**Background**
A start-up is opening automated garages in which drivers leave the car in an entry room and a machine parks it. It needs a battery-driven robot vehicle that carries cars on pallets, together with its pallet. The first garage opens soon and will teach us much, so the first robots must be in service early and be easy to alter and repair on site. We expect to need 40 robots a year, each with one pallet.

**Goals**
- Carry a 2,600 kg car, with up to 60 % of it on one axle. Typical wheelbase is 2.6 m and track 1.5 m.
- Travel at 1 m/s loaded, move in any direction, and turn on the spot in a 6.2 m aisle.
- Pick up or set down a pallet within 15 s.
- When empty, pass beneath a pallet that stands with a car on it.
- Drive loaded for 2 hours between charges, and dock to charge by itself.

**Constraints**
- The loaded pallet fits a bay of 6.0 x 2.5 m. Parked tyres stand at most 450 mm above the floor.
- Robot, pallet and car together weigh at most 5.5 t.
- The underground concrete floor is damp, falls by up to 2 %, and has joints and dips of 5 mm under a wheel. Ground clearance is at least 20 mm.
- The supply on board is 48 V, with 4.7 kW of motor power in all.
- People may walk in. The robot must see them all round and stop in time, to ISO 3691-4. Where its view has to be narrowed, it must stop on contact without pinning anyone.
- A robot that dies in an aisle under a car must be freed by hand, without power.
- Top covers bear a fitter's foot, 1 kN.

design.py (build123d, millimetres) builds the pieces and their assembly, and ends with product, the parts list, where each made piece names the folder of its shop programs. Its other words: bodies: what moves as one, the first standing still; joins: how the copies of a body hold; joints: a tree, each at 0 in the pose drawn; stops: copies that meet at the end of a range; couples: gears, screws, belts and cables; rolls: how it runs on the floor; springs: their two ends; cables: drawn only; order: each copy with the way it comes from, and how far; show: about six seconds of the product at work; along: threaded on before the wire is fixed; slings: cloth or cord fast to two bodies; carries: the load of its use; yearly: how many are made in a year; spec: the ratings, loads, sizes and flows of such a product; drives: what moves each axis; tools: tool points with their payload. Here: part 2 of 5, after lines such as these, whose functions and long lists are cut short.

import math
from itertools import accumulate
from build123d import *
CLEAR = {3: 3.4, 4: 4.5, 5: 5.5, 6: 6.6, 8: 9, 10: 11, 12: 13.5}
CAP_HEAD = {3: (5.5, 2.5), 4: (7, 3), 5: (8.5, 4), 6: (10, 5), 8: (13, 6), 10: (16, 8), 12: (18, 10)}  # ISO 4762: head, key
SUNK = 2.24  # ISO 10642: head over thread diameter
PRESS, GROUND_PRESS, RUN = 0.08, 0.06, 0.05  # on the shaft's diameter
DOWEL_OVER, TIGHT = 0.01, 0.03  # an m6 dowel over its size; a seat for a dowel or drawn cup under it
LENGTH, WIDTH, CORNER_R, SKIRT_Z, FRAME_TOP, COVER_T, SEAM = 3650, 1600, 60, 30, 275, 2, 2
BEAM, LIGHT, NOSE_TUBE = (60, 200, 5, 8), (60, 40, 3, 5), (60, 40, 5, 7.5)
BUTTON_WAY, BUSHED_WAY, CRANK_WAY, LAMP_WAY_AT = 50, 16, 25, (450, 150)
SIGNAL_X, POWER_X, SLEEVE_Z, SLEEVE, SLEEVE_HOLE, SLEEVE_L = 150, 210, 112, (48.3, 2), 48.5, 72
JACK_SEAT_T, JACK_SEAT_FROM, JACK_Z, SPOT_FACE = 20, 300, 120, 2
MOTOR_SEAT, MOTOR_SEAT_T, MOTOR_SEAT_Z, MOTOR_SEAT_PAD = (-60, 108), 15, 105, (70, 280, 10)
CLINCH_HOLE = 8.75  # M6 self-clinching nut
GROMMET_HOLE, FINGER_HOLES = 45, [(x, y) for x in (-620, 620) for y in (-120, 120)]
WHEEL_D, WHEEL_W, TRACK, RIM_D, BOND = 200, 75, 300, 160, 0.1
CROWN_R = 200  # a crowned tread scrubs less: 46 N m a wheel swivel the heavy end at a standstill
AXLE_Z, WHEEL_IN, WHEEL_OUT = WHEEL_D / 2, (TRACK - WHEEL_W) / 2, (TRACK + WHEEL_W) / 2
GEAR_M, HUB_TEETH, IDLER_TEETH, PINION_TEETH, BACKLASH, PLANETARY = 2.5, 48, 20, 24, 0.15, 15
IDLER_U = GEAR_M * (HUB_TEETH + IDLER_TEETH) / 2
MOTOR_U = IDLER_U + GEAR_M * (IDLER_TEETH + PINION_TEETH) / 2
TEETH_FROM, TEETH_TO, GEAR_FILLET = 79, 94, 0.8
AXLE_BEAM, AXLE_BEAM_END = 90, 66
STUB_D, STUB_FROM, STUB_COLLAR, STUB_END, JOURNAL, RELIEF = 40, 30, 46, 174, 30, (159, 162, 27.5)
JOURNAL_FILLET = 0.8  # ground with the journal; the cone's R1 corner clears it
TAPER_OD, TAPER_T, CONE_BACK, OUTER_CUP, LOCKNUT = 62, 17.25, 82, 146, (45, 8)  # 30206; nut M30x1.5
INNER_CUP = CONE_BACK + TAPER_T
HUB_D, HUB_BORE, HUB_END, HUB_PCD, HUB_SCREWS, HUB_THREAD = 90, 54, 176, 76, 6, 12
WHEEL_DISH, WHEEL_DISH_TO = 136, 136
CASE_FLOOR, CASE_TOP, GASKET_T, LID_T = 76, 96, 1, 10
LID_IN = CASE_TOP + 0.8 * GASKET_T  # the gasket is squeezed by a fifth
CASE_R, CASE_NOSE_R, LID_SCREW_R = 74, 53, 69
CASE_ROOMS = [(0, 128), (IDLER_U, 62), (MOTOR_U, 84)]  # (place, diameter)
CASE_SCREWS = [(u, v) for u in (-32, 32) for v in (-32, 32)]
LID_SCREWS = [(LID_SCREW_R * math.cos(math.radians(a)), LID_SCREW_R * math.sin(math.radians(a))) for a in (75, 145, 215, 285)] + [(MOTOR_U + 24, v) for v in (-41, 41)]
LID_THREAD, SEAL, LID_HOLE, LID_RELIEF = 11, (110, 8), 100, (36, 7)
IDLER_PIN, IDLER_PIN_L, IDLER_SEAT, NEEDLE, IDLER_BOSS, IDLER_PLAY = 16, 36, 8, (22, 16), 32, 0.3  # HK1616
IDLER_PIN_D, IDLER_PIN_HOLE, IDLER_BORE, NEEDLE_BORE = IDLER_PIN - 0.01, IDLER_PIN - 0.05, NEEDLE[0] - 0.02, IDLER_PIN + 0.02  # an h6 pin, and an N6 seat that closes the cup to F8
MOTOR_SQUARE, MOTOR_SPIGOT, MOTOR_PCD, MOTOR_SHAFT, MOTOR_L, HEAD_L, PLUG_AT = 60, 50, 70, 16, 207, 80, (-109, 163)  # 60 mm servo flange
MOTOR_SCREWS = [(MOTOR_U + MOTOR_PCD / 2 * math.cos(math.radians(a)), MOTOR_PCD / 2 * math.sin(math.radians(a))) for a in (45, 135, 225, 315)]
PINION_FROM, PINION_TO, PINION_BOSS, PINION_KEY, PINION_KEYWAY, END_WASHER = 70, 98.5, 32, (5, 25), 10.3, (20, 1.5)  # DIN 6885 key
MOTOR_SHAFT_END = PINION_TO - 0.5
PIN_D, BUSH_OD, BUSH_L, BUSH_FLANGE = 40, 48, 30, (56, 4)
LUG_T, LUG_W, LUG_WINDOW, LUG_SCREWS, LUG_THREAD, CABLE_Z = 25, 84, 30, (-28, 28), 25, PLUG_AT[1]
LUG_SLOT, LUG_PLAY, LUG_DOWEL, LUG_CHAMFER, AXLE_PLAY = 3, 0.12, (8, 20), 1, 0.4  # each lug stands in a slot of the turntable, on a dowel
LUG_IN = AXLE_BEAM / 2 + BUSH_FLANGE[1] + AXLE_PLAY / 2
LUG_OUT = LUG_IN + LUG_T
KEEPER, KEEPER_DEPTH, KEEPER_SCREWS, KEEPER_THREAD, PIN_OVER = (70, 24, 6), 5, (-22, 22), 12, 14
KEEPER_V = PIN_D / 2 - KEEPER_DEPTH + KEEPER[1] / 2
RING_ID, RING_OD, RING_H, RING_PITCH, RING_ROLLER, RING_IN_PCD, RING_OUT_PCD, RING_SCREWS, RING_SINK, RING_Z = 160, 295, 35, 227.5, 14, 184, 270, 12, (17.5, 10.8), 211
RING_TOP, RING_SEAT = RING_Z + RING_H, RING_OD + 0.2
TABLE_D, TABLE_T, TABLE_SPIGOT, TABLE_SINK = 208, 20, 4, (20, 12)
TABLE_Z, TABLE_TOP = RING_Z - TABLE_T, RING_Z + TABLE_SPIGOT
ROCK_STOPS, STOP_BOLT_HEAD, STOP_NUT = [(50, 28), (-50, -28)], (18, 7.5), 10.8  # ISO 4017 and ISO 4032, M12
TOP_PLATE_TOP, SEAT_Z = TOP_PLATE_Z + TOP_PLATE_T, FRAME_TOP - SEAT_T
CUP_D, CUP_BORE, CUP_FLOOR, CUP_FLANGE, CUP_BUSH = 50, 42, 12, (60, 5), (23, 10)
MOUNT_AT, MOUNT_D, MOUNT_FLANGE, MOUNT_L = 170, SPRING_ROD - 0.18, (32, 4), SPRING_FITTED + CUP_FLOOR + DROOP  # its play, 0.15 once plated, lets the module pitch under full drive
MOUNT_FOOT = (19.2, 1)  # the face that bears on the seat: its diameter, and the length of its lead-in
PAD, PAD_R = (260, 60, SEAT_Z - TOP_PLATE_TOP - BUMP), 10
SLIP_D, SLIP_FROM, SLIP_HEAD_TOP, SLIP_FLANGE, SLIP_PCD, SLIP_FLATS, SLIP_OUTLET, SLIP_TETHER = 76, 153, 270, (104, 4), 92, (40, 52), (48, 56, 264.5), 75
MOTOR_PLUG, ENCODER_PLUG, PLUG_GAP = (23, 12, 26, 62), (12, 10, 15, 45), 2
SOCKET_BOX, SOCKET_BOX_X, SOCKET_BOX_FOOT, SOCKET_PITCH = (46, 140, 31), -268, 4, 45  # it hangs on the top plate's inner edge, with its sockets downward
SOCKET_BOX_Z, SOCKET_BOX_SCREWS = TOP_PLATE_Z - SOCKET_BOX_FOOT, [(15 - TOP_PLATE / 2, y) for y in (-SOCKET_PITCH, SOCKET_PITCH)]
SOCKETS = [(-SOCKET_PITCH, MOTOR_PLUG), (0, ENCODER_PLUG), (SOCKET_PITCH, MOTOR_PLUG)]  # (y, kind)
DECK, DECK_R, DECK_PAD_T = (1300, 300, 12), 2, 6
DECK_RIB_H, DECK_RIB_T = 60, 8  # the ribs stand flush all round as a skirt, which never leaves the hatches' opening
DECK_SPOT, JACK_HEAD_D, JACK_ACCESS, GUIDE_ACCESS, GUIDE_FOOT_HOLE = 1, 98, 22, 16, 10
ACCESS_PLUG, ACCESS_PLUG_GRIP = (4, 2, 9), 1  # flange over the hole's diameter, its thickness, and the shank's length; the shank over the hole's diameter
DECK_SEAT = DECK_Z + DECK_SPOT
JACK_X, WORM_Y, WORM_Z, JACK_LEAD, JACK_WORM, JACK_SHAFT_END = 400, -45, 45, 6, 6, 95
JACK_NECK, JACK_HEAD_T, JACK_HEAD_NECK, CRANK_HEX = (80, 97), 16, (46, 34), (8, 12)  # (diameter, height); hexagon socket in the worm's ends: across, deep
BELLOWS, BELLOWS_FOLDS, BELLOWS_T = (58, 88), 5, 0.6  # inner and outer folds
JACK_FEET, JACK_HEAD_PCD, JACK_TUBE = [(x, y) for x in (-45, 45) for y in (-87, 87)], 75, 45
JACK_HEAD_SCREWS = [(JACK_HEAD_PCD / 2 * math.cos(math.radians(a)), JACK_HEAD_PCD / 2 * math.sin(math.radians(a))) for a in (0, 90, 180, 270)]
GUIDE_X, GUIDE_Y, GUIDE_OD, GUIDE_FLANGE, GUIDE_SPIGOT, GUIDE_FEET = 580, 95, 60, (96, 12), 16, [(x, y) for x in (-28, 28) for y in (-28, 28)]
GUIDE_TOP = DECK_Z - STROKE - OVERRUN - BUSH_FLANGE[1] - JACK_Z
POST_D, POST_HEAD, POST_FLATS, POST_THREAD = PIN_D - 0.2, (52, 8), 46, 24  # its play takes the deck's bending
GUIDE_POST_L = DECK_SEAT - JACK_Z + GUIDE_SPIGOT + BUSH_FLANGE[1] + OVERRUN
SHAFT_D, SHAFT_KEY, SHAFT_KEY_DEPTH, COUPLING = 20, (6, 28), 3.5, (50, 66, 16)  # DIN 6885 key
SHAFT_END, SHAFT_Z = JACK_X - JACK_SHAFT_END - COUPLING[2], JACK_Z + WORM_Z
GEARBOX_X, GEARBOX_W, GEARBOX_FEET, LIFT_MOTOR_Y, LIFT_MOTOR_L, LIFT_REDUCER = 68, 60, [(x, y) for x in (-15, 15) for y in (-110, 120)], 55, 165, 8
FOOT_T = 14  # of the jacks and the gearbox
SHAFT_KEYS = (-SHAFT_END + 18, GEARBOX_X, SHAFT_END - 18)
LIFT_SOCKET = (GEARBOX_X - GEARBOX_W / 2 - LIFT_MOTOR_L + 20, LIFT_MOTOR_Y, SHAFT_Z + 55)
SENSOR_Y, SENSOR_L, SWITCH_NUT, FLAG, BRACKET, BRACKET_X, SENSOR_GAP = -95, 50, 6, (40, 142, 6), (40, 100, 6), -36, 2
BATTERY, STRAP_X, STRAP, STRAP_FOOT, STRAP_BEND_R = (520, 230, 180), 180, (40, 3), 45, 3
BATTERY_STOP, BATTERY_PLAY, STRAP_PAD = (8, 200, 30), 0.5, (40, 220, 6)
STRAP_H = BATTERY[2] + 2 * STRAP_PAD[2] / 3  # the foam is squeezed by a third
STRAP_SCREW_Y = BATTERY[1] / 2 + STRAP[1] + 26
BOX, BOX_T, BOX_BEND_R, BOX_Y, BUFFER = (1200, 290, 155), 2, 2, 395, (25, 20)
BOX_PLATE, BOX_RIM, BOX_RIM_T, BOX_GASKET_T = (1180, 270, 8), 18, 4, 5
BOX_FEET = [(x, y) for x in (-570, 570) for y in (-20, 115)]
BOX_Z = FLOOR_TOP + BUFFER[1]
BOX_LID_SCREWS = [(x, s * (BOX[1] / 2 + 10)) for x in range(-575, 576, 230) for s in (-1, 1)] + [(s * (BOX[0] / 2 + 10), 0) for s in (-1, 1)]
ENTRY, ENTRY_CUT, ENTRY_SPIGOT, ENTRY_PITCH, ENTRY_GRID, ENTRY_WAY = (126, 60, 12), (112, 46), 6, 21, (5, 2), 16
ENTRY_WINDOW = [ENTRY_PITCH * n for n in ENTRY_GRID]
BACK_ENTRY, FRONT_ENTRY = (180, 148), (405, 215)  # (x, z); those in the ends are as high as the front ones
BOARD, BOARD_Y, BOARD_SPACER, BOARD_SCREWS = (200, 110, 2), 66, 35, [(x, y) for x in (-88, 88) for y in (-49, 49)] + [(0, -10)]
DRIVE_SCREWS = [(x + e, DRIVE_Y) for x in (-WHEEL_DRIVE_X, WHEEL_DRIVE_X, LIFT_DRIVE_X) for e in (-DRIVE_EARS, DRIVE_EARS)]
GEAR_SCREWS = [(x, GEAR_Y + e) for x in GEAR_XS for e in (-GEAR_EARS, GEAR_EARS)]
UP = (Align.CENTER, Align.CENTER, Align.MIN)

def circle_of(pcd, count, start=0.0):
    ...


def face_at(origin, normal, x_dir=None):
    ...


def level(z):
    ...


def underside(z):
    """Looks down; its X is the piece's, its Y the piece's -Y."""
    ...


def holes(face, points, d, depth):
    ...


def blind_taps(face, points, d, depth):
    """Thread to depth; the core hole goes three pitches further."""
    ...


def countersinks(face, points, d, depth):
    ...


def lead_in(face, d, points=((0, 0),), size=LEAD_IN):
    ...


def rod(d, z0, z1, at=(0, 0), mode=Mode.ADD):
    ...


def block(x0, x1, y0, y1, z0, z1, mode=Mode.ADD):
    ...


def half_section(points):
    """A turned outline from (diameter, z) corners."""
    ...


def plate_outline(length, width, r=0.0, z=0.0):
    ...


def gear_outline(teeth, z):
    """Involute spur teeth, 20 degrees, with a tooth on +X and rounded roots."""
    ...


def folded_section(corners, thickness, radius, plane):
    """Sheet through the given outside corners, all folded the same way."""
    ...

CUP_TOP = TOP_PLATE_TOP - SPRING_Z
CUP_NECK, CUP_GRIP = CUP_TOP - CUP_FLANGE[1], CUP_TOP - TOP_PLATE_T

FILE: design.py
CUP_OUTLINE = [(CUP_D - 2.5, -CUP_FLOOR), (CUP_D - 0.5, 1 - CUP_FLOOR), (CUP_D - 0.5, CUP_GRIP - 2), (CUP_D + PRESS, CUP_GRIP), (CUP_D + PRESS, CUP_NECK), (CUP_FLANGE[0], CUP_NECK), (CUP_FLANGE[0], CUP_TOP)]
CUP_INSIDE = [(CUP_BORE + 2, CUP_TOP), (CUP_BORE, CUP_TOP - 1), (CUP_BORE, 0), (CUP_BUSH[0], 0), (CUP_BUSH[0], 0.5 - CUP_FLOOR), (CUP_BUSH[0] + 1, -CUP_FLOOR)]


def make_spring_cup():
    """It hangs by its flange in the top plate; the spring stands on z = 0."""
    with BuildPart() as cup:
        revolve(half_section(CUP_OUTLINE + CUP_INSIDE), axis=Axis.Z)
    return cup.part


MOUNT_OUTLINE = [(MOUNT_FOOT[0], MOUNT_L), (MOUNT_D, MOUNT_L - MOUNT_FOOT[1]), (MOUNT_D, 0), (MOUNT_FLANGE[0], 0), (MOUNT_FLANGE[0], -MOUNT_FLANGE[1])]


def make_mount_sleeve():
    """Screwed with 60 N m against an unpainted spot of the seat, it guides the spring and its cup and takes the module's pull; its flange ends the droop."""
    with BuildPart() as sleeve:
        revolve(half_section([*MOUNT_OUTLINE, (CLEAR[10], -MOUNT_FLANGE[1]), (CLEAR[10], MOUNT_L)]), axis=Axis.Z)
    return sleeve.part


def make_module_pad():
    """The bump stop."""
    with BuildPart() as pad:
        extrude(plate_outline(*PAD[:2], PAD_R), amount=PAD[2])
    return pad.part


TABLE_H = TABLE_T + TABLE_SPIGOT
TABLE_OUTLINE = [(TABLE_D - 1, 0), (TABLE_D, 0.5), (TABLE_D, TABLE_T - 0.5), (TABLE_D - 1, TABLE_T), (RING_ID - RUN, TABLE_T), (RING_ID - RUN, TABLE_H - 1), (RING_ID - RUN - 2, TABLE_H)]
TABLE_BORE = [(SLIP_D + 2, TABLE_H), (SLIP_D, TABLE_H - 1), (SLIP_D, 2), (SLIP_D + 4, 0)]
TABLE_RING_HOLES = circle_of(RING_IN_PCD, RING_SCREWS, 15)
TABLE_DOWELS = [(0, s * (LUG_IN + LUG_T / 2)) for s in (-1, 1)]
TABLE_LUG_HOLES = [(x, y) for x in LUG_SCREWS for _, y in TABLE_DOWELS]
SLIP_SCREWS, SLIP_THREAD = circle_of(SLIP_PCD, 4, 45), 8


def make_turntable():
    with BuildPart() as table:
        revolve(half_section(TABLE_OUTLINE + TABLE_BORE), axis=Axis.Z)
        with BuildSketch():
            with Locations(*TABLE_DOWELS):
                SlotCenterToCenter(LUG_W, LUG_T + LUG_PLAY)
        extrude(amount=LUG_SLOT, mode=Mode.SUBTRACT)
        top = level(TABLE_H)
        holes(top, TABLE_RING_HOLES, CLEAR[10], TABLE_H)
        holes(top, TABLE_LUG_HOLES, CLEAR[12], TABLE_H)
        holes(top, TABLE_LUG_HOLES, *TABLE_SINK)
        holes(top, ROCK_STOPS, 12, TABLE_H)
        holes(top, TABLE_DOWELS, LUG_DOWEL[0] - TIGHT, TABLE_H)
        blind_taps(top, SLIP_SCREWS, 4, SLIP_THREAD)
    return table.part


LUG_TOP = TABLE_Z + LUG_SLOT - AXLE_Z
LUG_KEEPER_TAPS = [(x, KEEPER_V) for x in KEEPER_SCREWS]


def lug_outline():
    with BuildSketch() as sketch:
        Circle(LUG_W / 2)
        Rectangle(LUG_W, LUG_TOP, align=(Align.CENTER, Align.MIN))
    return sketch.sketch


def make_yoke_lug():
    """The rocker pin runs along Z; Y is up in the robot."""
    top = face_at((0, LUG_TOP, LUG_T / 2), (0, 1, 0), (1, 0, 0))
    with BuildPart() as lug:
        extrude(lug_outline(), amount=LUG_T)
        chamfer(lug.edges().filter_by(Plane.XY), LUG_CHAMFER)  # it leads the lug into its slot, and the axle into the fork
        holes(level(LUG_T), [(0, 0)], PIN_D, LUG_T)
        lead_in(level(LUG_T), PIN_D)
        lead_in(underside(0), PIN_D)
        holes(level(LUG_T), [(0, CABLE_Z - AXLE_Z)], LUG_WINDOW, LUG_T)  # motor cable
        blind_taps(level(LUG_T), LUG_KEEPER_TAPS, 6, KEEPER_THREAD)
        blind_taps(top, [(x, 0) for x in LUG_SCREWS], 12, LUG_THREAD)
        holes(top, [(0, 0)], LUG_DOWEL[0], LUG_DOWEL[1])  # it runs out into the window
    return lug.part


PIN_OUTLINE = [(PIN_D - 2, -LUG_OUT), (PIN_D - RUN, 3 - LUG_OUT), (PIN_D - RUN, LUG_OUT + PIN_OVER - 1), (PIN_D - RUN - 2, LUG_OUT + PIN_OVER)]
PIN_SLOT = (LUG_OUT, LUG_OUT + KEEPER[2] + 0.6)


def make_rocker_pin():
    with BuildPart() as pin:
        revolve(half_section([(0, PIN_OUTLINE[0][1]), *PIN_OUTLINE, (0, PIN_OUTLINE[-1][1])]), axis=Axis.Z)
        block(-PIN_D, PIN_D, PIN_D / 2 - KEEPER_DEPTH, PIN_D, *PIN_SLOT, mode=Mode.SUBTRACT)  # for the keeper
    return pin.part


def make_keeper():
    with BuildPart() as keeper:
        extrude(plate_outline(*KEEPER[:2], 3), amount=KEEPER[2])
        holes(level(KEEPER[2]), [(x, 0) for x in KEEPER_SCREWS], CLEAR[6], KEEPER[2])
    return keeper.part


BUSH_END = BUSH_FLANGE[1] - BUSH_L
BUSH_OUTLINE = [(BUSH_OD - 1, BUSH_END), (BUSH_OD + PRESS, BUSH_END + 1.5), (BUSH_OD + PRESS, 0), (BUSH_FLANGE[0], 0), BUSH_FLANGE]
BUSH_BORE = PIN_D + PRESS  # it closes to size when the bush is pressed in
BUSH_INSIDE = [(PIN_D + 1, BUSH_FLANGE[1]), (BUSH_BORE, BUSH_FLANGE[1] - 0.5), (BUSH_BORE, BUSH_END + 0.5), (PIN_D + 1, BUSH_END)]


def make_bush():
    """One size serves the rockers and the lift guides; the flange seats on z = 0."""
    with BuildPart() as bush:
        revolve(half_section(BUSH_OUTLINE + BUSH_INSIDE), axis=Axis.Z)
    return bush.part


CASE_THREAD = 17


def make_axle_beam():
    """The stub axles lie along X, the rocker pin along Y."""
    with BuildPart() as beam:
        Box(2 * AXLE_BEAM_END, AXLE_BEAM, AXLE_BEAM)
        holes(Plane.XZ.offset(AXLE_BEAM / 2), [(0, 0)], BUSH_OD, AXLE_BEAM)
        holes(Plane.YZ.offset(AXLE_BEAM_END), [(0, 0)], STUB_D, 2 * AXLE_BEAM_END)
        for way in (-1, 1):
            lead_in(face_at((0, way * AXLE_BEAM / 2, 0), (0, way, 0)), BUSH_OD)
            end = face_at((way * AXLE_BEAM_END, 0, 0), (way, 0, 0), (0, 1, 0))
            lead_in(end, STUB_D)
            blind_taps(end, CASE_SCREWS, 8, CASE_THREAD)
    return beam.part


STUB_OUTLINE = [(STUB_D - 1, STUB_FROM), (STUB_D + GROUND_PRESS, STUB_FROM + 2), (STUB_D + GROUND_PRESS, AXLE_BEAM_END), (STUB_COLLAR - RUN, AXLE_BEAM_END), (STUB_COLLAR - RUN, CASE_FLOOR), (38, CONE_BACK),
                (JOURNAL - 0.01, CONE_BACK), (JOURNAL - 0.01, RELIEF[0]), (RELIEF[2], RELIEF[0]), (RELIEF[2], RELIEF[1]), (JOURNAL, RELIEF[1]), (JOURNAL, STUB_END - 1.5), (JOURNAL - 3, STUB_END)]


def make_stub_axle():
    with BuildPart() as axle:
        revolve(half_section([(0, STUB_FROM), *STUB_OUTLINE, (0, STUB_END)]), axis=Axis.Z)
        fillet(shoulders(axle, JOURNAL, (CONE_BACK,)), JOURNAL_FILLET)
    return axle.part


def case_outline(z):
    lean = math.acos((CASE_R - CASE_NOSE_R) / MOTOR_U)
    hub, nose = [(CASE_R * math.cos(lean), s * CASE_R * math.sin(lean)) for s in (1, -1)], [(MOTOR_U + CASE_NOSE_R * math.cos(lean), s * CASE_NOSE_R * math.sin(lean)) for s in (1, -1)]
    with BuildSketch(level(z)) as sketch:
        with BuildLine():
            ThreePointArc(hub[0], (-CASE_R, 0), hub[1])
            Line(hub[1], nose[1])
            ThreePointArc(nose[1], (MOTOR_U + CASE_NOSE_R, 0), nose[0])
            Line(nose[0], hub[0])
        make_face()
    return sketch.sketch


def make_gear_case():
    """Packed with grease; liquid sealant closes its faces against the beam and the motor."""
    with BuildPart() as case:
        extrude(case_outline(AXLE_BEAM_END), amount=CASE_TOP - AXLE_BEAM_END)
        for u, d in CASE_ROOMS:
            holes(level(CASE_TOP), [(u, 0)], d, CASE_TOP - CASE_FLOOR)
        floor, wall = level(CASE_FLOOR), CASE_FLOOR - AXLE_BEAM_END
        for u, d in ((0, STUB_COLLAR), (MOTOR_U, MOTOR_SPIGOT)):
            holes(floor, [(u, 0)], d, wall)
        holes(floor, [(IDLER_U, 0)], IDLER_PIN_HOLE, IDLER_SEAT)  # blind, like the lid's: the pin can't walk out
        countersinks(floor, CASE_SCREWS, 8, wall)
        countersinks(floor, MOTOR_SCREWS, 5, wall)
        blind_taps(level(CASE_TOP), LID_SCREWS, 5, LID_THREAD)
    return case.part


def make_case_gasket():
    with BuildPart() as gasket:
        extrude(case_outline(0), amount=GASKET_T)
        for u, d in CASE_ROOMS:
            holes(level(GASKET_T), [(u, 0)], d, GASKET_T)
        holes(level(GASKET_T), LID_SCREWS, CLEAR[5], GASKET_T)
    return gasket.part


LID_POCKETS = [(0, SEAL[0], SEAL[1]), (IDLER_U, IDLER_PIN + RUN, IDLER_SEAT), (MOTOR_U, *LID_RELIEF)]  # (place, diameter, depth)


def make_case_lid():
    with BuildPart() as lid:
        extrude(case_outline(0), amount=LID_T)
        holes(level(LID_T), [(0, 0)], LID_HOLE, LID_T)
        for u, d, depth in LID_POCKETS:
            holes(underside(0), [(u, 0)], d, depth)
        lead_in(underside(0), SEAL[0])
        holes(level(LID_T), LID_SCREWS, CLEAR[5], LID_T)
    return lid.part


# The hobbed and hardened flanks are left unground, and the backlash takes their distortion
def tip_d(teeth):
    return GEAR_M * (teeth + 2)


def shoulders(gear, d, levels=(TEETH_FROM, TEETH_TO)):
    """Inside corners, which are rounded against fatigue and cracks in the quench."""
    return [e for e in gear.edges().filter_by(GeomType.CIRCLE) if abs(2 * e.radius - d) < 0.1 and round(e.arc_center.Z, 3) in levels]


HUB_OUTLINE = [(HUB_D - 0.03, TEETH_TO), (HUB_D - 0.03, HUB_END - 2), (HUB_D - 1.5, HUB_END)]
CUP_SEAT = TAPER_OD - 0.05  # P7: the cups turn under the load
HUB_INSIDE = [(TAPER_OD + 2, HUB_END), (CUP_SEAT, HUB_END - 1), (CUP_SEAT, OUTER_CUP), (HUB_BORE, OUTER_CUP), (HUB_BORE, INNER_CUP), (CUP_SEAT, INNER_CUP), (CUP_SEAT, TEETH_FROM + 1), (TAPER_OD + 2, TEETH_FROM)]
HUB_TAPS = circle_of(HUB_PCD, HUB_SCREWS)


def make_hub_gear():
    with BuildPart() as hub:
        extrude(gear_outline(HUB_TEETH, TEETH_FROM), amount=TEETH_TO - TEETH_FROM)
        revolve(half_section([(0, TEETH_TO), *HUB_OUTLINE, (0, HUB_END)]), axis=Axis.Z)
        fillet(shoulders(hub, HUB_D), GEAR_FILLET)
        revolve(half_section([(0, HUB_END), *HUB_INSIDE, (0, TEETH_FROM)]), axis=Axis.Z, mode=Mode.SUBTRACT)
        fillet(shoulders(hub, CUP_SEAT, (INNER_CUP, OUTER_CUP)), GEAR_FILLET)
        blind_taps(level(HUB_END), HUB_TAPS, 6, HUB_THREAD)
    return hub.part


IDLER_FROM, IDLER_TO = CASE_FLOOR + IDLER_PLAY, LID_IN - IDLER_PLAY


def make_idler():
    with BuildPart() as idler:
        extrude(gear_outline(IDLER_TEETH, TEETH_FROM), amount=TEETH_TO - TEETH_FROM)
        rod(IDLER_BOSS, IDLER_FROM, IDLER_TO)
        fillet(shoulders(idler, IDLER_BOSS), GEAR_FILLET)
        rod(IDLER_BORE, IDLER_FROM, IDLER_TO, mode=Mode.SUBTRACT)
        lead_in(level(IDLER_TO), IDLER_BORE)
    return idler.part


def make_pinion():
    with BuildPart() as pinion:
        extrude(gear_outline(PINION_TEETH, TEETH_FROM), amount=TEETH_TO - TEETH_FROM)
        rod(PINION_BOSS, PINION_FROM, PINION_TO)
        fillet(shoulders(pinion, PINION_BOSS), GEAR_FILLET)
        rod(MOTOR_SHAFT, PINION_FROM, PINION_TO, mode=Mode.SUBTRACT)
        lead_in(underside(PINION_FROM), MOTOR_SHAFT)
        block(0, PINION_KEYWAY, -PINION_KEY[0] / 2, PINION_KEY[0] / 2, PINION_FROM, PINION_TO, mode=Mode.SUBTRACT)
    return pinion.part


WHEEL_OUTLINE = [(RIM_D - 1, WHEEL_IN), (RIM_D - BOND, WHEEL_IN + 2), (RIM_D - BOND, WHEEL_OUT - 2), (RIM_D - 1, WHEEL_OUT)]
WHEEL_INSIDE = [(HUB_D, HUB_END), (HUB_D, WHEEL_DISH_TO + 1), (HUB_D + 2, WHEEL_DISH_TO), (WHEEL_DISH, WHEEL_DISH_TO), (WHEEL_DISH, WHEEL_IN + 1), (WHEEL_DISH + 2, WHEEL_IN)]


def make_wheel_centre():
    """Its closed web is the hub's cap."""
    with BuildPart() as wheel:
        revolve(half_section([*WHEEL_OUTLINE, (0, WHEEL_OUT), (0, HUB_END), *WHEEL_INSIDE]), axis=Axis.Z)
        countersinks(level(WHEEL_OUT), HUB_TAPS, 6, WHEEL_OUT - HUB_END)
    return wheel.part


# ================================================================ lift
DECK_JACK_SCREWS = [(s * JACK_X + x, y) for s in (-1, 1) for x, y in JACK_HEAD_SCREWS]
GUIDES = [(s * GUIDE_X, e * GUIDE_Y) for s in (-1, 1) for e in (-1, 1)]
DECK_SENSORS = [(s * SIGNAL_X, SENSOR_Y) for s in (-1, 1)]
JACK_FOOT_SCREWS = [(s * JACK_X + x, y) for s in (-1, 1) for x, y in JACK_FEET]
GUIDE_FOOT_SCREWS = [(gx + x, gy + y) for gx, gy in GUIDES for x, y in GUIDE_FEET]
DECK_SPOTS = [((s * JACK_X, 0), JACK_HEAD_D + 4) for s in (-1, 1)] + [(at, PIN_D + 4) for at in GUIDES]  # (place, diameter)
DECK_TOOLING = [(x, 0) for x in (-630, -250, 250, 630)]  # they hold it on the mill's table


def access_holes(top, depth, wider=0):
    """The feet of jacks and guides are screwed tight last, through the deck; plugs then close these holes."""
    holes(top, JACK_FOOT_SCREWS, JACK_ACCESS + wider, depth)
    holes(top, GUIDE_FOOT_SCREWS, GUIDE_ACCESS + wider, depth)


def make_lift_deck():
    """The seats of posts and jack heads are milled to one plane once its ribs are welded on."""
    top = level(DECK[2])
    with BuildPart() as deck:
        extrude(plate_outline(*DECK[:2], DECK_R), amount=DECK[2])
        countersinks(top, DECK_JACK_SCREWS, 10, DECK[2])
        countersinks(top, GUIDES, 12, DECK[2])
        holes(top, DECK_SENSORS, 12, DECK[2])  # M12x1
        holes(top, DECK_TOOLING, CLEAR[6], DECK[2])
        access_holes(top, DECK[2])
        for at, d in DECK_SPOTS:
            rod(d, 0, DECK_SPOT, at, Mode.SUBTRACT)
    return deck.part


DECK_END_RIB_L = DECK[1] - 2 * DECK_RIB_T


def deck_rib(length):
    with BuildPart() as rib:
        Box(length, DECK_RIB_T, DECK_RIB_H)
    return rib.part


def make_deck_rib():
    return deck_rib(DECK[0])


def make_deck_end_rib():
    return deck_rib(DECK_END_RIB_L)


def make_switch_flag():
    with BuildPart() as flag:
        extrude(plate_outline(*FLAG[:2]), amount=FLAG[2])
    return flag.part


def make_deck_pad():
    top = level(DECK_PAD_T)
    with BuildPart() as pad:
        extrude(plate_outline(*DECK[:2], DECK_R), amount=DECK_PAD_T)
        holes(top, DECK_JACK_SCREWS + DECK_SENSORS, 24, DECK_PAD_T)
        holes(top, GUIDES, 30, DECK_PAD_T)
        access_holes(top, DECK_PAD_T, ACCESS_PLUG[0] + 2)
    return pad.part


GUIDE_OUTLINE = [(GUIDE_OD - 2, -GUIDE_SPIGOT), (GUIDE_OD, 1 - GUIDE_SPIGOT), (GUIDE_OD, 0), (GUIDE_FLANGE[0], 0), GUIDE_FLANGE, (GUIDE_OD, GUIDE_FLANGE[1]), (GUIDE_OD, GUIDE_TOP - 1), (GUIDE_OD - 2, GUIDE_TOP)]
GUIDE_INSIDE = [(BUSH_OD + 1, GUIDE_TOP), (BUSH_OD, GUIDE_TOP - 0.5), (BUSH_OD, 0.5 - GUIDE_SPIGOT), (BUSH_OD + 1, -GUIDE_SPIGOT)]


def make_guide_housing():
    """It floats 1 each way on its screws until its post has placed it. The room between its bushes is packed with grease."""
    with BuildPart() as housing:
        revolve(half_section(GUIDE_OUTLINE + GUIDE_INSIDE), axis=Axis.Z)
        holes(level(GUIDE_FLANGE[1]), GUIDE_FEET, GUIDE_FOOT_HOLE, GUIDE_FLANGE[1])
    return housing.part


POST_OUTLINE = [(POST_HEAD[0] - 2, -POST_HEAD[1]), (POST_HEAD[0], 1 - POST_HEAD[1]), (POST_HEAD[0], 0), (POST_D, 0), (POST_D, GUIDE_POST_L - 3), (POST_D - 2, GUIDE_POST_L)]


def make_guide_post():
    """Its head is the lift's upper stop, and has flats for a spanner."""
    with BuildPart() as post:
        revolve(half_section([(0, -POST_HEAD[1]), *POST_OUTLINE, (0, GUIDE_POST_L)]), axis=Axis.Z)
        for s in (-1, 1):
            block(-POST_HEAD[0], POST_HEAD[0], s * POST_FLATS / 2, s * POST_HEAD[0], -POST_HEAD[1], 0, mode=Mode.SUBTRACT)
        blind_taps(level(GUIDE_POST_L), [(0, 0)], 12, POST_THREAD)
    return post.part


def make_cross_shaft():
    with BuildPart() as shaft:
        Cylinder(SHAFT_D / 2, 2 * SHAFT_END, rotation=(0, 90, 0))
        with BuildSketch(level(SHAFT_D / 2)):
            with Locations(*[(x, 0) for x in SHAFT_KEYS]):
                SlotOverall(SHAFT_KEY[1], SHAFT_KEY[0])
        extrude(amount=-SHAFT_KEY_DEPTH, mode=Mode.SUBTRACT)
    return shaft.part


# ================================================================ supply and controls
def make_battery_stop():
    with BuildPart() as stop:
        Box(*BATTERY_STOP)
    return stop.part


def make_strap_pad():
    with BuildPart() as pad:
        extrude(plate_outline(*STRAP_PAD[:2]), amount=STRAP_PAD[2])
    return pad.part


def make_battery_strap():
    w, t = STRAP
    y, z, r = BATTERY[1] / 2 + STRAP_BEND_R, STRAP_H, STRAP_BEND_R
    with BuildPart() as strap:
        with BuildSketch(Plane.YZ):
            with BuildLine():
                FilletPolyline((-y - STRAP_FOOT, t / 2), (-y - t / 2, t / 2), (-y - t / 2, z + t / 2), (y + t / 2, z + t / 2), (y + t / 2, t / 2), (y + STRAP_FOOT, t / 2), radius=r + t / 2)
            trace(line_width=t)
        extrude(amount=w / 2, both=True)
        holes(level(t), [(0, -STRAP_SCREW_Y), (0, STRAP_SCREW_Y)], CLEAR[6], t)
    return strap.part


BOX_TAPS = DRIVE_SCREWS + GEAR_SCREWS + [(x, BOARD_Y + y) for x, y in BOARD_SCREWS]
BOX_INSIDE, BOX_LID = (BOX[0] - 2 * BOX_T, BOX[1] - 2 * BOX_T), (BOX[0] + 2 * BOX_RIM, BOX[1] + 2 * BOX_RIM, 8)
BOX_ENTRIES = [(s * x, way, z - BOX_Z) for way, (x, z) in ((1, BACK_ENTRY), (-1, FRONT_ENTRY)) for s in (-1, 1)]  # (x, wall, z)
END_ENTRY_Z = FRONT_ENTRY[1] - BOX_Z


def make_control_box():
    """Floor and long walls; ends and rim are welded on tight, and a gasketed lid closes it."""
    y, h = BOX[1] / 2, BOX[2]
    with BuildPart() as box:
        extrude(folded_section([(-y, h), (-y, 0), (y, 0), (y, h)], BOX_T, BOX_BEND_R, Plane.YZ), amount=BOX[0] / 2, both=True)
        with Locations(*[(x, wall * y, z) for x, wall, z in BOX_ENTRIES]):
            Box(ENTRY_CUT[0], 2 * BOX_T, ENTRY_CUT[1], mode=Mode.SUBTRACT)
        holes(level(BOX_T), BOX_FEET, CLEAR[6], BOX_T)
    return box.part


def make_box_end():
    """Y is up in the robot."""
    with BuildPart() as end:
        with BuildSketch() as outline:
            with Locations((0, (BOX[2] + BOX_T) / 2)):
                Rectangle(BOX_INSIDE[1], BOX[2] - BOX_T)
            fillet(outline.vertices().group_by(Axis.Y)[0], BOX_BEND_R)
            with Locations((0, END_ENTRY_Z)):
                Rectangle(*ENTRY_CUT, mode=Mode.SUBTRACT)
        extrude(amount=BOX_T)
    return end.part


def box_frame(thickness, hole):
    with BuildPart() as frame:
        extrude(plate_outline(*BOX_LID), amount=thickness)
        extrude(plate_outline(*BOX_INSIDE), amount=thickness, mode=Mode.SUBTRACT)
        holes(level(thickness), BOX_LID_SCREWS, hole, thickness)
    return frame.part


def make_box_rim():
    return box_frame(BOX_RIM_T, 5)

def make_box_gasket():
    return box_frame(BOX_GASKET_T, CLEAR[5])


def make_box_lid():
    with BuildPart() as lid:
        extrude(plate_outline(*BOX_LID), amount=BOX_T)
        holes(level(BOX_T), BOX_LID_SCREWS, CLEAR[5], BOX_T)
    return lid.part


def make_mounting_plate():
    """It carries the gear, and spreads the drives' heat into the box's floor."""
    with BuildPart() as plate:
        extrude(plate_outline(*BOX_PLATE[:2], 10), amount=BOX_PLATE[2])
        holes(level(BOX_PLATE[2]), BOX_TAPS, 4, BOX_PLATE[2])
        holes(level(BOX_PLATE[2]), BOX_FEET, CLEAR[6], BOX_PLATE[2])
    return plate.part


def make_distribution_board():
    with BuildPart() as board:
        extrude(plate_outline(*BOARD[:2]), amount=BOARD[2])
        holes(level(BOARD[2]), BOARD_SCREWS, 4.3, BOARD[2])
    return board.part


# ================================================================ bought: fasteners
def hex_key(z, across, depth):
    with BuildSketch(level(z - depth)) as sketch:
        RegularPolygon(across / 2, 6, major_radius=False)
    return sketch.sketch


def shank(d, length):
    return [(0, -length), (0.8 * d, -length), (d, 0.1 * d - length)]


def make_cap_screw(d, length):
    head, key = CAP_HEAD[d]
    with BuildPart() as screw:
        revolve(half_section([*shank(d, length), (d, 0), (head, 0), (head, 0.9 * d), (head - 0.2 * d, d), (0, d)]), axis=Axis.Z)
        extrude(hex_key(d, key, 0.55 * d), amount=d, mode=Mode.SUBTRACT)
    return screw.part


def make_button_screw(d, length):
    head, high, key = {5: (9.5, 2.75, 3), 6: (10.5, 3.3, 4), 8: (14, 4.4, 5)}[d]
    with BuildPart() as screw:
        revolve(half_section([*shank(d, length), (d, 0), (head, 0), (head, 0.15 * high), (0.8 * head, 0.7 * high), (0.52 * head, high), (0, high)]), axis=Axis.Z)
        extrude(hex_key(high, key, 0.6 * high), amount=high, mode=Mode.SUBTRACT)
    return screw.part


def make_sunk_screw(d, length):
    with BuildPart() as screw:
        revolve(half_section([*shank(d, length), (d, (1 - SUNK) * d / 2), (SUNK * d, 0), (0, 0)]), axis=Axis.Z)
        extrude(hex_key(0, {5: 3, 6: 4, 8: 5, 10: 6, 12: 8}[d], 0.4 * d), amount=d, mode=Mode.SUBTRACT)
    return screw.part


def hexagon(across, high):
    extrude(hex_key(0, across, 0), amount=high)
    revolve(half_section([(0, 0), (across, 0), (across + 4, 1.6), (across + 4, high - 1.6), (across, high), (0, high)]), axis=Axis.Z, mode=Mode.INTERSECT)


def make_stop_bolt():
    with BuildPart() as bolt:
        hexagon(*STOP_BOLT_HEAD)
        revolve(half_section([*shank(12, 50), (12, 0), (0, 0)]), axis=Axis.Z)
    return bolt.part


def make_nut(d, across, high, collar=0):
    with BuildPart() as nut:
        hexagon(across, high)
        if collar:
            rod(across - 1, high, high + collar)  # holds the nylon ring
        rod(d, 0, high + collar, mode=Mode.SUBTRACT)
    return nut.part


def make_clinch_nut():
    with BuildPart() as nut:
        rod(11, 0, 4)
        rod(CLINCH_HOLE, -0.9, 0)
        rod(6, -0.9, 4, mode=Mode.SUBTRACT)
    return nut.part


def make_dowel(d, length):
    with BuildPart() as pin:
        rod(d, 0, length)
        chamfer(pin.edges().filter_by(GeomType.CIRCLE), 0.4)
    return pin.part


def make_ring(bore, outside, high):
    with BuildPart() as ring:
        rod(outside, 0, high)
        rod(bore, 0, high, mode=Mode.SUBTRACT)
    return ring.part


def make_key(width, length):
    with BuildPart() as key:
        with BuildSketch():
            SlotOverall(length, width)
        extrude(amount=width)
    return key.part


def make_locknut():
    with BuildPart() as nut:
        revolve(half_section([(JOURNAL, 0), (38, 0), (LOCKNUT[0], 2), LOCKNUT, (JOURNAL, LOCKNUT[1])]), axis=Axis.Z)
        with PolarLocations(LOCKNUT[0] / 2, 4):
            Box(4, 5, 3 * LOCKNUT[1], mode=Mode.SUBTRACT)
    return nut.part


def make_cable_bush():
    """It lines both walls of a tube; its flange lies on z = 0."""
    with BuildPart() as bush:
        revolve(half_section([(12, 2), (22, 2), (22, 0), (BUSHED_WAY + 0.4, 0), (BUSHED_WAY + 0.4, -BEAM[0]), (BUSHED_WAY - 1, -BEAM[0] - COVER_T), (12, -BEAM[0] - COVER_T)]), axis=Axis.Z)
    return bush.part


def make_blind_grommet(t):
    """The outer face of the sheet, t thick, lies on z = 0."""
    lip, d = 2.2, GROMMET_HOLE
    with BuildPart() as grommet:
        revolve(half_section([(0, lip), (d + 6, lip), (d + 8, 1), (d + 8, 0), (d, 0), (d, -t), (d + 3, -t), (d + 3, -t - 0.5), (d - 1, -t - lip), (d - 8, -t - lip), (d - 8, lip - 0.8), (0, lip - 0.8)]), axis=Axis.Z)
    return grommet.part


def make_access_plug(d):
    """Its flange lies on z = 0, sunk in the deck's pad."""
    over, thick, length = ACCESS_PLUG
    with BuildPart() as plug:
        revolve(half_section([(0, thick), (d + over, thick), (d + over, 0), (d + ACCESS_PLUG_GRIP, 0), (d + ACCESS_PLUG_GRIP, 2 - length), (d - 1, -length), (d - 4, -length), (d - 4, 0), (0, 0)]), axis=Axis.Z)
    return plug.part


def make_entry_plate():
    """The wall's outer face lies on z = 0. A finished lead goes through its open window, plug first."""
    with BuildPart() as frame:
        extrude(plate_outline(*ENTRY[:2], 4), amount=ENTRY[2])
        extrude(plate_outline(ENTRY_CUT[0] + 0.2, ENTRY_CUT[1] + 0.2), amount=-ENTRY_SPIGOT)
        extrude(plate_outline(*ENTRY_WINDOW), amount=ENTRY[2], both=True, mode=Mode.SUBTRACT)
    return frame.part


def make_entry_grommets():
    """Each is opened at its slit, laid round its cable and pushed into the frame; spare ones are blind. The ten are drawn as one, all with the widest bore"""
    with BuildPart() as grommets:
        with BuildSketch():
            Rectangle(*ENTRY_WINDOW)
            with GridLocations(ENTRY_PITCH, ENTRY_PITCH, *ENTRY_GRID):
                Circle(ENTRY_WAY / 2, mode=Mode.SUBTRACT)
            with GridLocations(ENTRY_PITCH, ENTRY_WINDOW[1], *ENTRY_GRID):
                Rectangle(0.5, ENTRY_PITCH, mode=Mode.SUBTRACT)  # slits
        extrude(amount=ENTRY[2])
    return grommets.part


def make_plug(kind):
    """Its coupling nut begins at z = 0, and its cable leaves along +Z."""
    thread, socket, d, length = kind
    with BuildPart() as plug:
        revolve(half_section([(0, socket - PLUG_GAP), (thread, socket - PLUG_GAP), (thread, 0), (d, 0), (d, 0.3 * length), (d - 2, 0.3 * length), (d - 2, 0.8 * length), (0.7 * d, length), (0, length)]), axis=Axis.Z)
    return plug.part


def make_buffer():
    with BuildPart() as buffer:
        rod(BUFFER[0], 0, BUFFER[1])
        rod(6, -10, 0)
        holes(level(BUFFER[1]), [(0, 0)], 6, 9)
    return buffer.part


# ================================================================ bought: bearings, wheels and drives
def slewing_track():
    return RING_PITCH, 1.414 * RING_ROLLER, RING_H / 2, 0.707 * RING_ROLLER


def make_slewing_outer():
    p, wide, mid, high = slewing_track()
    with BuildPart() as ring:
        revolve(half_section([(p + 0.5, 0), (RING_OD - 2, 0), (RING_OD, 1), (RING_OD, RING_H - 1), (RING_OD - 2, RING_H), (p + 0.5, RING_H), (p + 0.5, mid + high), (p + 0.5 + wide, mid), (p + 0.5, mid - high)]), axis=Axis.Z)
        holes(underside(0), circle_of(RING_OUT_PCD, RING_SCREWS), CLEAR[10], RING_H)
        holes(underside(0), circle_of(RING_OUT_PCD, RING_SCREWS), *RING_SINK)
    return ring.part


def make_slewing_inner():
    """The row of crossed rollers is drawn as a ridge on this ring."""
    p, wide, mid, high = slewing_track()
    with BuildPart() as ring:
        revolve(half_section([(RING_ID + 2, 0), (p - 0.5, 0), (p - 0.5, mid - high), (p, mid - high), (p + wide, mid), (p, mid + high), (p - 0.5, mid + high), (p - 0.5, RING_H), (RING_ID + 2, RING_H), (RING_ID, RING_H - 1), (RING_ID, 1)]), axis=Axis.Z)
        holes(level(RING_H), TABLE_RING_HOLES, 10, RING_H)
    return ring.part


def make_bearing_cup():
    with BuildPart() as cup:
        revolve(half_section([(49.5, 0), (TAPER_OD - 2, 0), (TAPER_OD, 1), (TAPER_OD, 14), (56.4, 14)]), axis=Axis.Z)
    return cup.part


def make_bearing_cone():
    """The rollers and their cage are drawn as one band."""
    with BuildPart() as cone:
        revolve(half_section([(JOURNAL, 1.25), (38.5, 1.25), (38.5, 4.4), (50.75, 2.7), (56, 13.35), (44, 15), (44, TAPER_T), (JOURNAL + 2, TAPER_T), (JOURNAL, TAPER_T - 1)]), axis=Axis.Z)
    return cone.part


def make_hub_seal():
    with BuildPart() as seal:
        revolve(half_section([(SEAL[0] + 0.3, 0), (SEAL[0] + 0.3, SEAL[1] - 1), (SEAL[0] - 1, SEAL[1]), (HUB_D + 2, SEAL[1]), (HUB_D - 1, 4), (HUB_D - 1, 2), (HUB_D + 5, 2), (HUB_D + 6, 6), (SEAL[0] - 4, 6), (SEAL[0] - 4, 0)]), axis=Axis.Z)
    return seal.part


def make_tyre():
    shoulder = WHEEL_D / 2 - CROWN_R + math.sqrt(CROWN_R ** 2 - (WHEEL_W / 2) ** 2)
    with BuildPart() as tyre:
        with BuildSketch(Plane.XZ):
            with BuildLine():
                Polyline((shoulder, WHEEL_IN), (RIM_D / 2, WHEEL_IN), (RIM_D / 2, WHEEL_OUT), (shoulder, WHEEL_OUT))
                ThreePointArc((shoulder, WHEEL_OUT), (WHEEL_D / 2, TRACK / 2), (shoulder, WHEEL_IN))
            make_face()
        revolve(axis=Axis.Z)
    return tyre.part


def make_wheel_motor():
    """Planetary head, servo motor, brake and encoder, with the plug's socket on top."""
    face, half = AXLE_BEAM_END, MOTOR_SQUARE / 2
    with BuildPart() as motor:
        extrude(plate_outline(MOTOR_SQUARE, MOTOR_SQUARE, 4, face - 16), amount=16)
        rod(MOTOR_SPIGOT - 0.03, face, face + 3)
        rod(MOTOR_SQUARE - 2, face - HEAD_L, face - 16)
        extrude(plate_outline(MOTOR_SQUARE, MOTOR_SQUARE, 8, face - MOTOR_L + 25), amount=MOTOR_L - HEAD_L - 25)
        rod(MOTOR_SQUARE - 4, face - MOTOR_L, face - MOTOR_L + 25)
        block(-13, 13, half - 6, CABLE_Z - AXLE_Z + 13, PLUG_AT[0] - 26, PLUG_AT[0])
        rod(MOTOR_PLUG[0], PLUG_AT[0], PLUG_AT[0] + MOTOR_PLUG[1], at=(0, CABLE_Z - AXLE_Z))
        holes(level(face + 3), [(0, 0)], 20.05, 33)
        rod(30.05, face - 30, face - 20, mode=Mode.SUBTRACT)
        holes(level(face), [(u - MOTOR_U, v) for u, v in MOTOR_SCREWS], 5, 12)
    return motor.part


def make_wheel_motor_shaft():
    face, end = AXLE_BEAM_END, MOTOR_SHAFT_END
    with BuildPart() as shaft:
        rod(30, face - 29.95, face - 20.05)
        rod(20, face - 20.05, PINION_FROM)
        rod(MOTOR_SHAFT - 0.01, PINION_FROM, end)
        with BuildSketch(face_at((MOTOR_SHAFT / 2, 0, (PINION_FROM + end) / 2), (1, 0, 0), (0, 0, 1))):
            SlotOverall(PINION_KEY[1], PINION_KEY[0])
        extrude(amount=-3, mode=Mode.SUBTRACT)
        holes(level(end), [(0, 0)], 5, 13)
    return shaft.part


def make_slip_ring_rotor():
    """It turns with the module; its flange lies on z = 0, and each motor's lead is potted into the shoulder over a flat, beside which it hangs straight to pass the turntable's bore."""
    with BuildPart() as rotor:
        rod(SLIP_D - RUN, SLIP_FROM - TABLE_TOP, RING_TOP - TABLE_TOP)
        chamfer(rotor.edges().group_by(Axis.Z)[0], 1)
        rod(SLIP_FLANGE[0], 0, SLIP_FLANGE[1])
        holes(level(RING_TOP - TABLE_TOP), [(0, 0)], 30 + RUN, 41)
        holes(level(SLIP_FLANGE[1]), SLIP_SCREWS, CLEAR[4], SLIP_FLANGE[1])
        for s in (-1, 1):
            block(-SLIP_D, SLIP_D, s * SLIP_FLATS[0] / 2, s * SLIP_D, SLIP_FROM - TABLE_TOP, SLIP_FROM - TABLE_TOP + SLIP_FLATS[1], mode=Mode.SUBTRACT)
    return rotor.part


def make_slip_ring_stator():
    """It runs on its own bearings in the rotor and holds the encoder; a spring steel tether, on z = 0, keeps it from turning."""
    foot, top = RING_TOP + 1 - TOP_PLATE_TOP, SLIP_HEAD_TOP - TOP_PLATE_TOP
    with BuildPart() as stator:
        rod(30, foot - 41, foot)
        rod(SLIP_D, foot, top)
        block(-SLIP_OUTLET[0], 0, -SLIP_OUTLET[1] / 2, SLIP_OUTLET[1] / 2, 1, top)  # three flat leads are potted in here
        block(0, SLIP_TETHER + 8, -9, 9, 0, 1)
        holes(level(1), [(SLIP_TETHER, 0)], CLEAR[4], 1)
    return stator.part


def make_socket_box():
    """The slip ring's leads end in it. X and Y are the module's; its foot lies under the top plate."""
    wide, long, high = SOCKET_BOX
    with BuildPart() as box:
        with Locations((SOCKET_BOX_X, 0)):
            Box(wide, long, high, align=UP)
        fillet(box.edges().filter_by(Axis.Z), 4)
        block(SOCKET_BOX_X, SOCKET_BOX_SCREWS[0][0] + 12, -SOCKET_PITCH - 15, SOCKET_PITCH + 15, 0, SOCKET_BOX_FOOT)
        holes(level(SOCKET_BOX_FOOT), SOCKET_BOX_SCREWS, CLEAR[5], SOCKET_BOX_FOOT)
        for y, (thread, length, *_) in SOCKETS:
            rod(thread, -length, 0, at=(SOCKET_BOX_X, y))
    return box.part


def worm_axis(x):
    return face_at((x, WORM_Y, WORM_Z), (1, 0, 0))


def make_jack_housing():
    with BuildPart() as jack:
        block(-62, 62, -104, 104, 0, FOOT_T)
        fillet(jack.edges().filter_by(Axis.Z), 12)
        rod(104, FOOT_T, 80)
        rod(JACK_NECK[0], 80, JACK_NECK[1])
        rod(JACK_TUBE, -86, 0)  # guards the screw's tail
        block(-40, 40, -66, -30, FOOT_T, WORM_Z)
        with Locations(worm_axis(0).location):
            Cylinder(26, 116)
            Cylinder(15.3, 70.1, mode=Mode.SUBTRACT)
            Cylinder(SHAFT_D / 2 + 0.025, 116, mode=Mode.SUBTRACT)
        rod(64, 32, 58, mode=Mode.SUBTRACT)
        rod(46.05, 19.95, 70.05, mode=Mode.SUBTRACT)
        rod(30.1, -83, JACK_NECK[1], mode=Mode.SUBTRACT)
        holes(level(FOOT_T), JACK_FEET, CLEAR[12], FOOT_T)
    return jack.part


def make_jack_worm():
    """Along Z, with a key and a hexagon socket in each end."""
    with BuildPart() as worm:
        Cylinder(15, 70)
        Cylinder(SHAFT_D / 2, 2 * JACK_SHAFT_END)
        for way in (-1, 1):
            block(-3, 3, 0, SHAFT_D / 2 + 2.5, way * (JACK_SHAFT_END - 30), way * (JACK_SHAFT_END - 3))
            extrude(hex_key(way * JACK_SHAFT_END, CRANK_HEX[0], 0), amount=-way * CRANK_HEX[1], mode=Mode.SUBTRACT)
    return worm.part


def make_jack_wheel():
    with BuildPart() as wheel:
        rod(46, 20, 70)
        rod(59.6, 34, 56)
        rod(30.1, 20, 70, mode=Mode.SUBTRACT)
    return wheel.part


def make_jack_screw():
    """Tr30x6, drawn plain; z = 0 is the face of its head."""
    with BuildPart() as screw:
        rod(JACK_HEAD_D, -JACK_HEAD_T, 0)
        rod(JACK_HEAD_NECK[0], -JACK_HEAD_NECK[1], -JACK_HEAD_T)
        rod(30, -222, -JACK_HEAD_NECK[1])
        holes(level(0), JACK_HEAD_SCREWS, 10, JACK_HEAD_T)
    return screw.part


def make_jack_bellows():
    """Its cuffs are clipped round the necks of the housing and of the screw's head; z = 0 is the jack's foot."""
    cuff, top = 8, DECK_SEAT - JACK_HEAD_T - JACK_Z
    low, high, steps = JACK_NECK[1] + 1, top - cuff, 2 * BELLOWS_FOLDS
    folds = [(BELLOWS[k % 2], low + (high - low) * k / steps) for k in range(1, steps)]
    inside = [(JACK_NECK[0], JACK_NECK[1] - cuff), (JACK_NECK[0], low), *folds, (JACK_HEAD_NECK[0], high), (JACK_HEAD_NECK[0], top)]
    with BuildPart() as bellows:
        revolve(half_section(inside + [(d + 4 * BELLOWS_T, z) for d, z in inside[::-1]]), axis=Axis.Z)
    return bellows.part


def make_lift_motor():
    """Offset gearbox with a hollow output, and the servo beside the shaft; its foot stands on z = 0."""
    half, z = GEARBOX_W / 2, SHAFT_Z - MOTOR_SEAT_Z
    with BuildPart() as unit:
        block(-half, half, -95, 105, 0, z + 48)
        fillet(unit.edges().filter_by(Axis.X).group_by(Axis.Z)[-1], 25)
        block(-half, half, -125, 135, 0, FOOT_T)
        with BuildSketch(face_at((-half, LIFT_MOTOR_Y, z), (-1, 0, 0), (0, 1, 0))):
            RectangleRounded(80, 80, 10)
        extrude(amount=LIFT_MOTOR_L)
        socket_x, socket_z = LIFT_SOCKET[0] - GEARBOX_X, LIFT_SOCKET[2] - MOTOR_SEAT_Z
        block(socket_x, socket_x + 26, LIFT_MOTOR_Y - 13, LIFT_MOTOR_Y + 13, z + 39, socket_z + 13)
        with Locations(face_at((socket_x, LIFT_MOTOR_Y, socket_z), (-1, 0, 0)).location):
            Cylinder(MOTOR_PLUG[0] / 2, MOTOR_PLUG[1], align=UP)
        with Locations(face_at((0, WORM_Y, z), (1, 0, 0)).location):
            Cylinder(17.525, GEARBOX_W, mode=Mode.SUBTRACT)
            Cylinder(40.2, 24.1, mode=Mode.SUBTRACT)
        holes(level(FOOT_T), GEARBOX_FEET, CLEAR[8], FOOT_T)
    return unit.part


def keyed_bore(length):
    Cylinder(SHAFT_D / 2, length, mode=Mode.SUBTRACT)
    block(-3, 3, 0, SHAFT_D / 2 + 2.8, -length / 2, length / 2, mode=Mode.SUBTRACT)


def make_lift_motor_output():
    with BuildPart() as output:
        Cylinder(17.5, GEARBOX_W + 8)
        Cylinder(40, 24)
        keyed_bore(GEARBOX_W + 8)
    return output.part


def make_coupling():
    """Two clamp hubs and the sliding disc between them."""
    d, length, disc = COUPLING
    with BuildPart() as coupling:
        Cylinder(d / 2 - 1, disc)
        for way in (-1, 1):
            rod(d, *sorted((way * disc / 2, way * length / 2)))
            block(-0.75, 0.75, -d, 0, way * disc / 2, way * length, mode=Mode.SUBTRACT)  # clamping slit
        keyed_bore(length)
    return coupling.part


# ================================================================ bought: electrics
def make_proximity_switch():
    """M12x1 barrel; it senses at z = 0."""
    with BuildPart() as switch:
        rod(12, -SENSOR_L + 6, 0)
        rod(9, -SENSOR_L, -SENSOR_L + 6)
    return switch.part


STOP_BUTTON_D = 22  # threaded body in the hole
STOP_BUTTON_COLLAR = 29.5  # collar diameter
STOP_BUTTON_COLLAR_H = 11  # collar height
STOP_BUTTON_HEAD = 30  # mushroom head diameter
STOP_BUTTON_HEAD_H = 19  # head height
STOP_BUTTON_RISE = 39  # head's top above the panel, without a key
STOP_BUTTON_TRAVEL = 5  # travel to the latch
STOP_BUTTON_KEY_D = 0  # lock barrel in the head, 0 for twist release
STOP_BUTTON_PANEL = 2  # panel thickness that it is drawn for
STOP_BUTTON_MAX_PANEL = 5  # thickest panel
STOP_BUTTON_NUT = 29  # fixing ring diameter
STOP_BUTTON_NUT_H = 6  # fixing ring height
STOP_BUTTON_DEEP = 47  # depth behind the panel's front, without solder tabs
STOP_BUTTON_BLOCK_W = 10  # width of one contact block
STOP_BUTTON_BLOCK_L = 38  # length of the contact blocks
STOP_BUTTON_BLOCKS = 2  # contact blocks side by side
STOP_BUTTON_SCREW = 5.5  # head of a terminal screw, turned from behind (0: solder tabs)
STOP_BUTTON_TERM_W = 0  # solder tab's width (0: screw terminals)
STOP_BUTTON_TERM_T = 0  # solder tab's thickness
STOP_BUTTON_TERM_L = 0  # solder tab's length


def make_stop_button_body():
    with BuildPart() as body:
        Cylinder(STOP_BUTTON_COLLAR / 2, STOP_BUTTON_COLLAR_H, align=(Align.CENTER, Align.CENTER, Align.MIN))
        fillet(body.edges().group_by(Axis.Z)[-1], 1.2)
        Cylinder(STOP_BUTTON_D / 2, STOP_BUTTON_MAX_PANEL + STOP_BUTTON_NUT_H + 2, rotation=(180, 0, 0), align=(Align.CENTER, Align.CENTER, Align.MIN))
        with Locations((0, 0, STOP_BUTTON_COLLAR_H)):
            Cylinder(0.41 * STOP_BUTTON_D + 0.15, 2 * STOP_BUTTON_TRAVEL + 2, mode=Mode.SUBTRACT)  # the head's stem slides here
    return body.part


def make_stop_button_head():
    with BuildPart() as head:
        with Locations((0, 0, STOP_BUTTON_RISE - STOP_BUTTON_HEAD_H / 2)):
            Cylinder(STOP_BUTTON_HEAD / 2, STOP_BUTTON_HEAD_H)
        fillet(head.edges().group_by(Axis.Z)[-1], 0.5 * STOP_BUTTON_HEAD_H)
        fillet(head.edges().group_by(Axis.Z)[0], 1.5)
        with Locations((0, 0, STOP_BUTTON_COLLAR_H - 0.8)):
            Cylinder(0.41 * STOP_BUTTON_D, STOP_BUTTON_RISE - STOP_BUTTON_COLLAR_H - 2, align=(Align.CENTER, Align.CENTER, Align.MIN))
        if STOP_BUTTON_KEY_D:
            with Locations((0, 0, STOP_BUTTON_RISE - 1)):
                Cylinder(STOP_BUTTON_KEY_D / 2, 5, align=(Align.CENTER, Align.CENTER, Align.MIN))
            with Locations((0, 0, STOP_BUTTON_RISE + 4)):
                Box(2, 0.55 * STOP_BUTTON_KEY_D, 6, mode=Mode.SUBTRACT)  # keyway
        else:
            with BuildSketch(Plane.XY.offset(STOP_BUTTON_RISE)):  # arrows that show the way to turn
                for a in (0, 120, 240):
                    SlotArc(CenterArc((0, 0), 0.19 * STOP_BUTTON_HEAD, a, 60), 0.035 * STOP_BUTTON_HEAD)
                    with Locations(Location((0.19 * STOP_BUTTON_HEAD * math.cos(math.radians(a)), 0.19 * STOP_BUTTON_HEAD * math.sin(math.radians(a)), 0), (0, 0, a + 30))):
                        RegularPolygon(0.07 * STOP_BUTTON_HEAD, 3)
            extrude(amount=-0.7, mode=Mode.SUBTRACT)
    return head.part


def make_stop_button_nut():
    with BuildPart() as nut:
        with Locations((0, 0, -STOP_BUTTON_PANEL - STOP_BUTTON_NUT_H / 2)):
            Cylinder(STOP_BUTTON_NUT / 2, STOP_BUTTON_NUT_H)
            with PolarLocations(STOP_BUTTON_NUT / 2, 12):
                Cylinder(0.05 * STOP_BUTTON_NUT, STOP_BUTTON_NUT_H, mode=Mode.SUBTRACT)
            Cylinder(STOP_BUTTON_D / 2, STOP_BUTTON_NUT_H, mode=Mode.SUBTRACT)
    return nut.part


def make_stop_button_contacts():
    top = -STOP_BUTTON_MAX_PANEL - STOP_BUTTON_NUT_H - 2
    with BuildPart() as contacts:
        with Locations((0, 0, top - 3)):
            Box(STOP_BUTTON_COLLAR, STOP_BUTTON_COLLAR, 6)  # coupling on the body's end
        fillet(contacts.edges().filter_by(Axis.Z), 2)
        with Locations((0, 0, (top - 6 - STOP_BUTTON_DEEP) / 2)):
            with GridLocations(STOP_BUTTON_BLOCK_W, 0, STOP_BUTTON_BLOCKS, 1):
                Box(STOP_BUTTON_BLOCK_W - 0.3, STOP_BUTTON_BLOCK_L, STOP_BUTTON_DEEP + top - 6)
        if STOP_BUTTON_SCREW:
            with GridLocations(STOP_BUTTON_BLOCK_W, STOP_BUTTON_BLOCK_L, STOP_BUTTON_BLOCKS, 2):
                with Locations((0, 0, 8 - STOP_BUTTON_DEEP)):
                    Box(4.5, 12, 4.5, mode=Mode.SUBTRACT)  # the wire goes in at the block's end
            with GridLocations(STOP_BUTTON_BLOCK_W, STOP_BUTTON_BLOCK_L - 10, STOP_BUTTON_BLOCKS, 2):
                with Locations((0, 0, -STOP_BUTTON_DEEP)):
                    Cylinder(STOP_BUTTON_SCREW / 2 + 0.5, 6, mode=Mode.SUBTRACT)
                with Locations((0, 0, 2.2 - STOP_BUTTON_DEEP)):
                    Cylinder(STOP_BUTTON_SCREW / 2, 2.4)  # terminal screw, sunk
                with Locations((0, 0, 1 - STOP_BUTTON_DEEP)):
                    Box(STOP_BUTTON_SCREW, 1, 1.6, mode=Mode.SUBTRACT)
        else:
            with Locations((0, 0, -STOP_BUTTON_DEEP - STOP_BUTTON_TERM_L / 2)):
                with GridLocations(STOP_BUTTON_BLOCK_W, STOP_BUTTON_BLOCK_L - 1.6 * STOP_BUTTON_TERM_W, STOP_BUTTON_BLOCKS, 2):
                    Box(STOP_BUTTON_TERM_W, STOP_BUTTON_TERM_T, STOP_BUTTON_TERM_L)
    return contacts.part
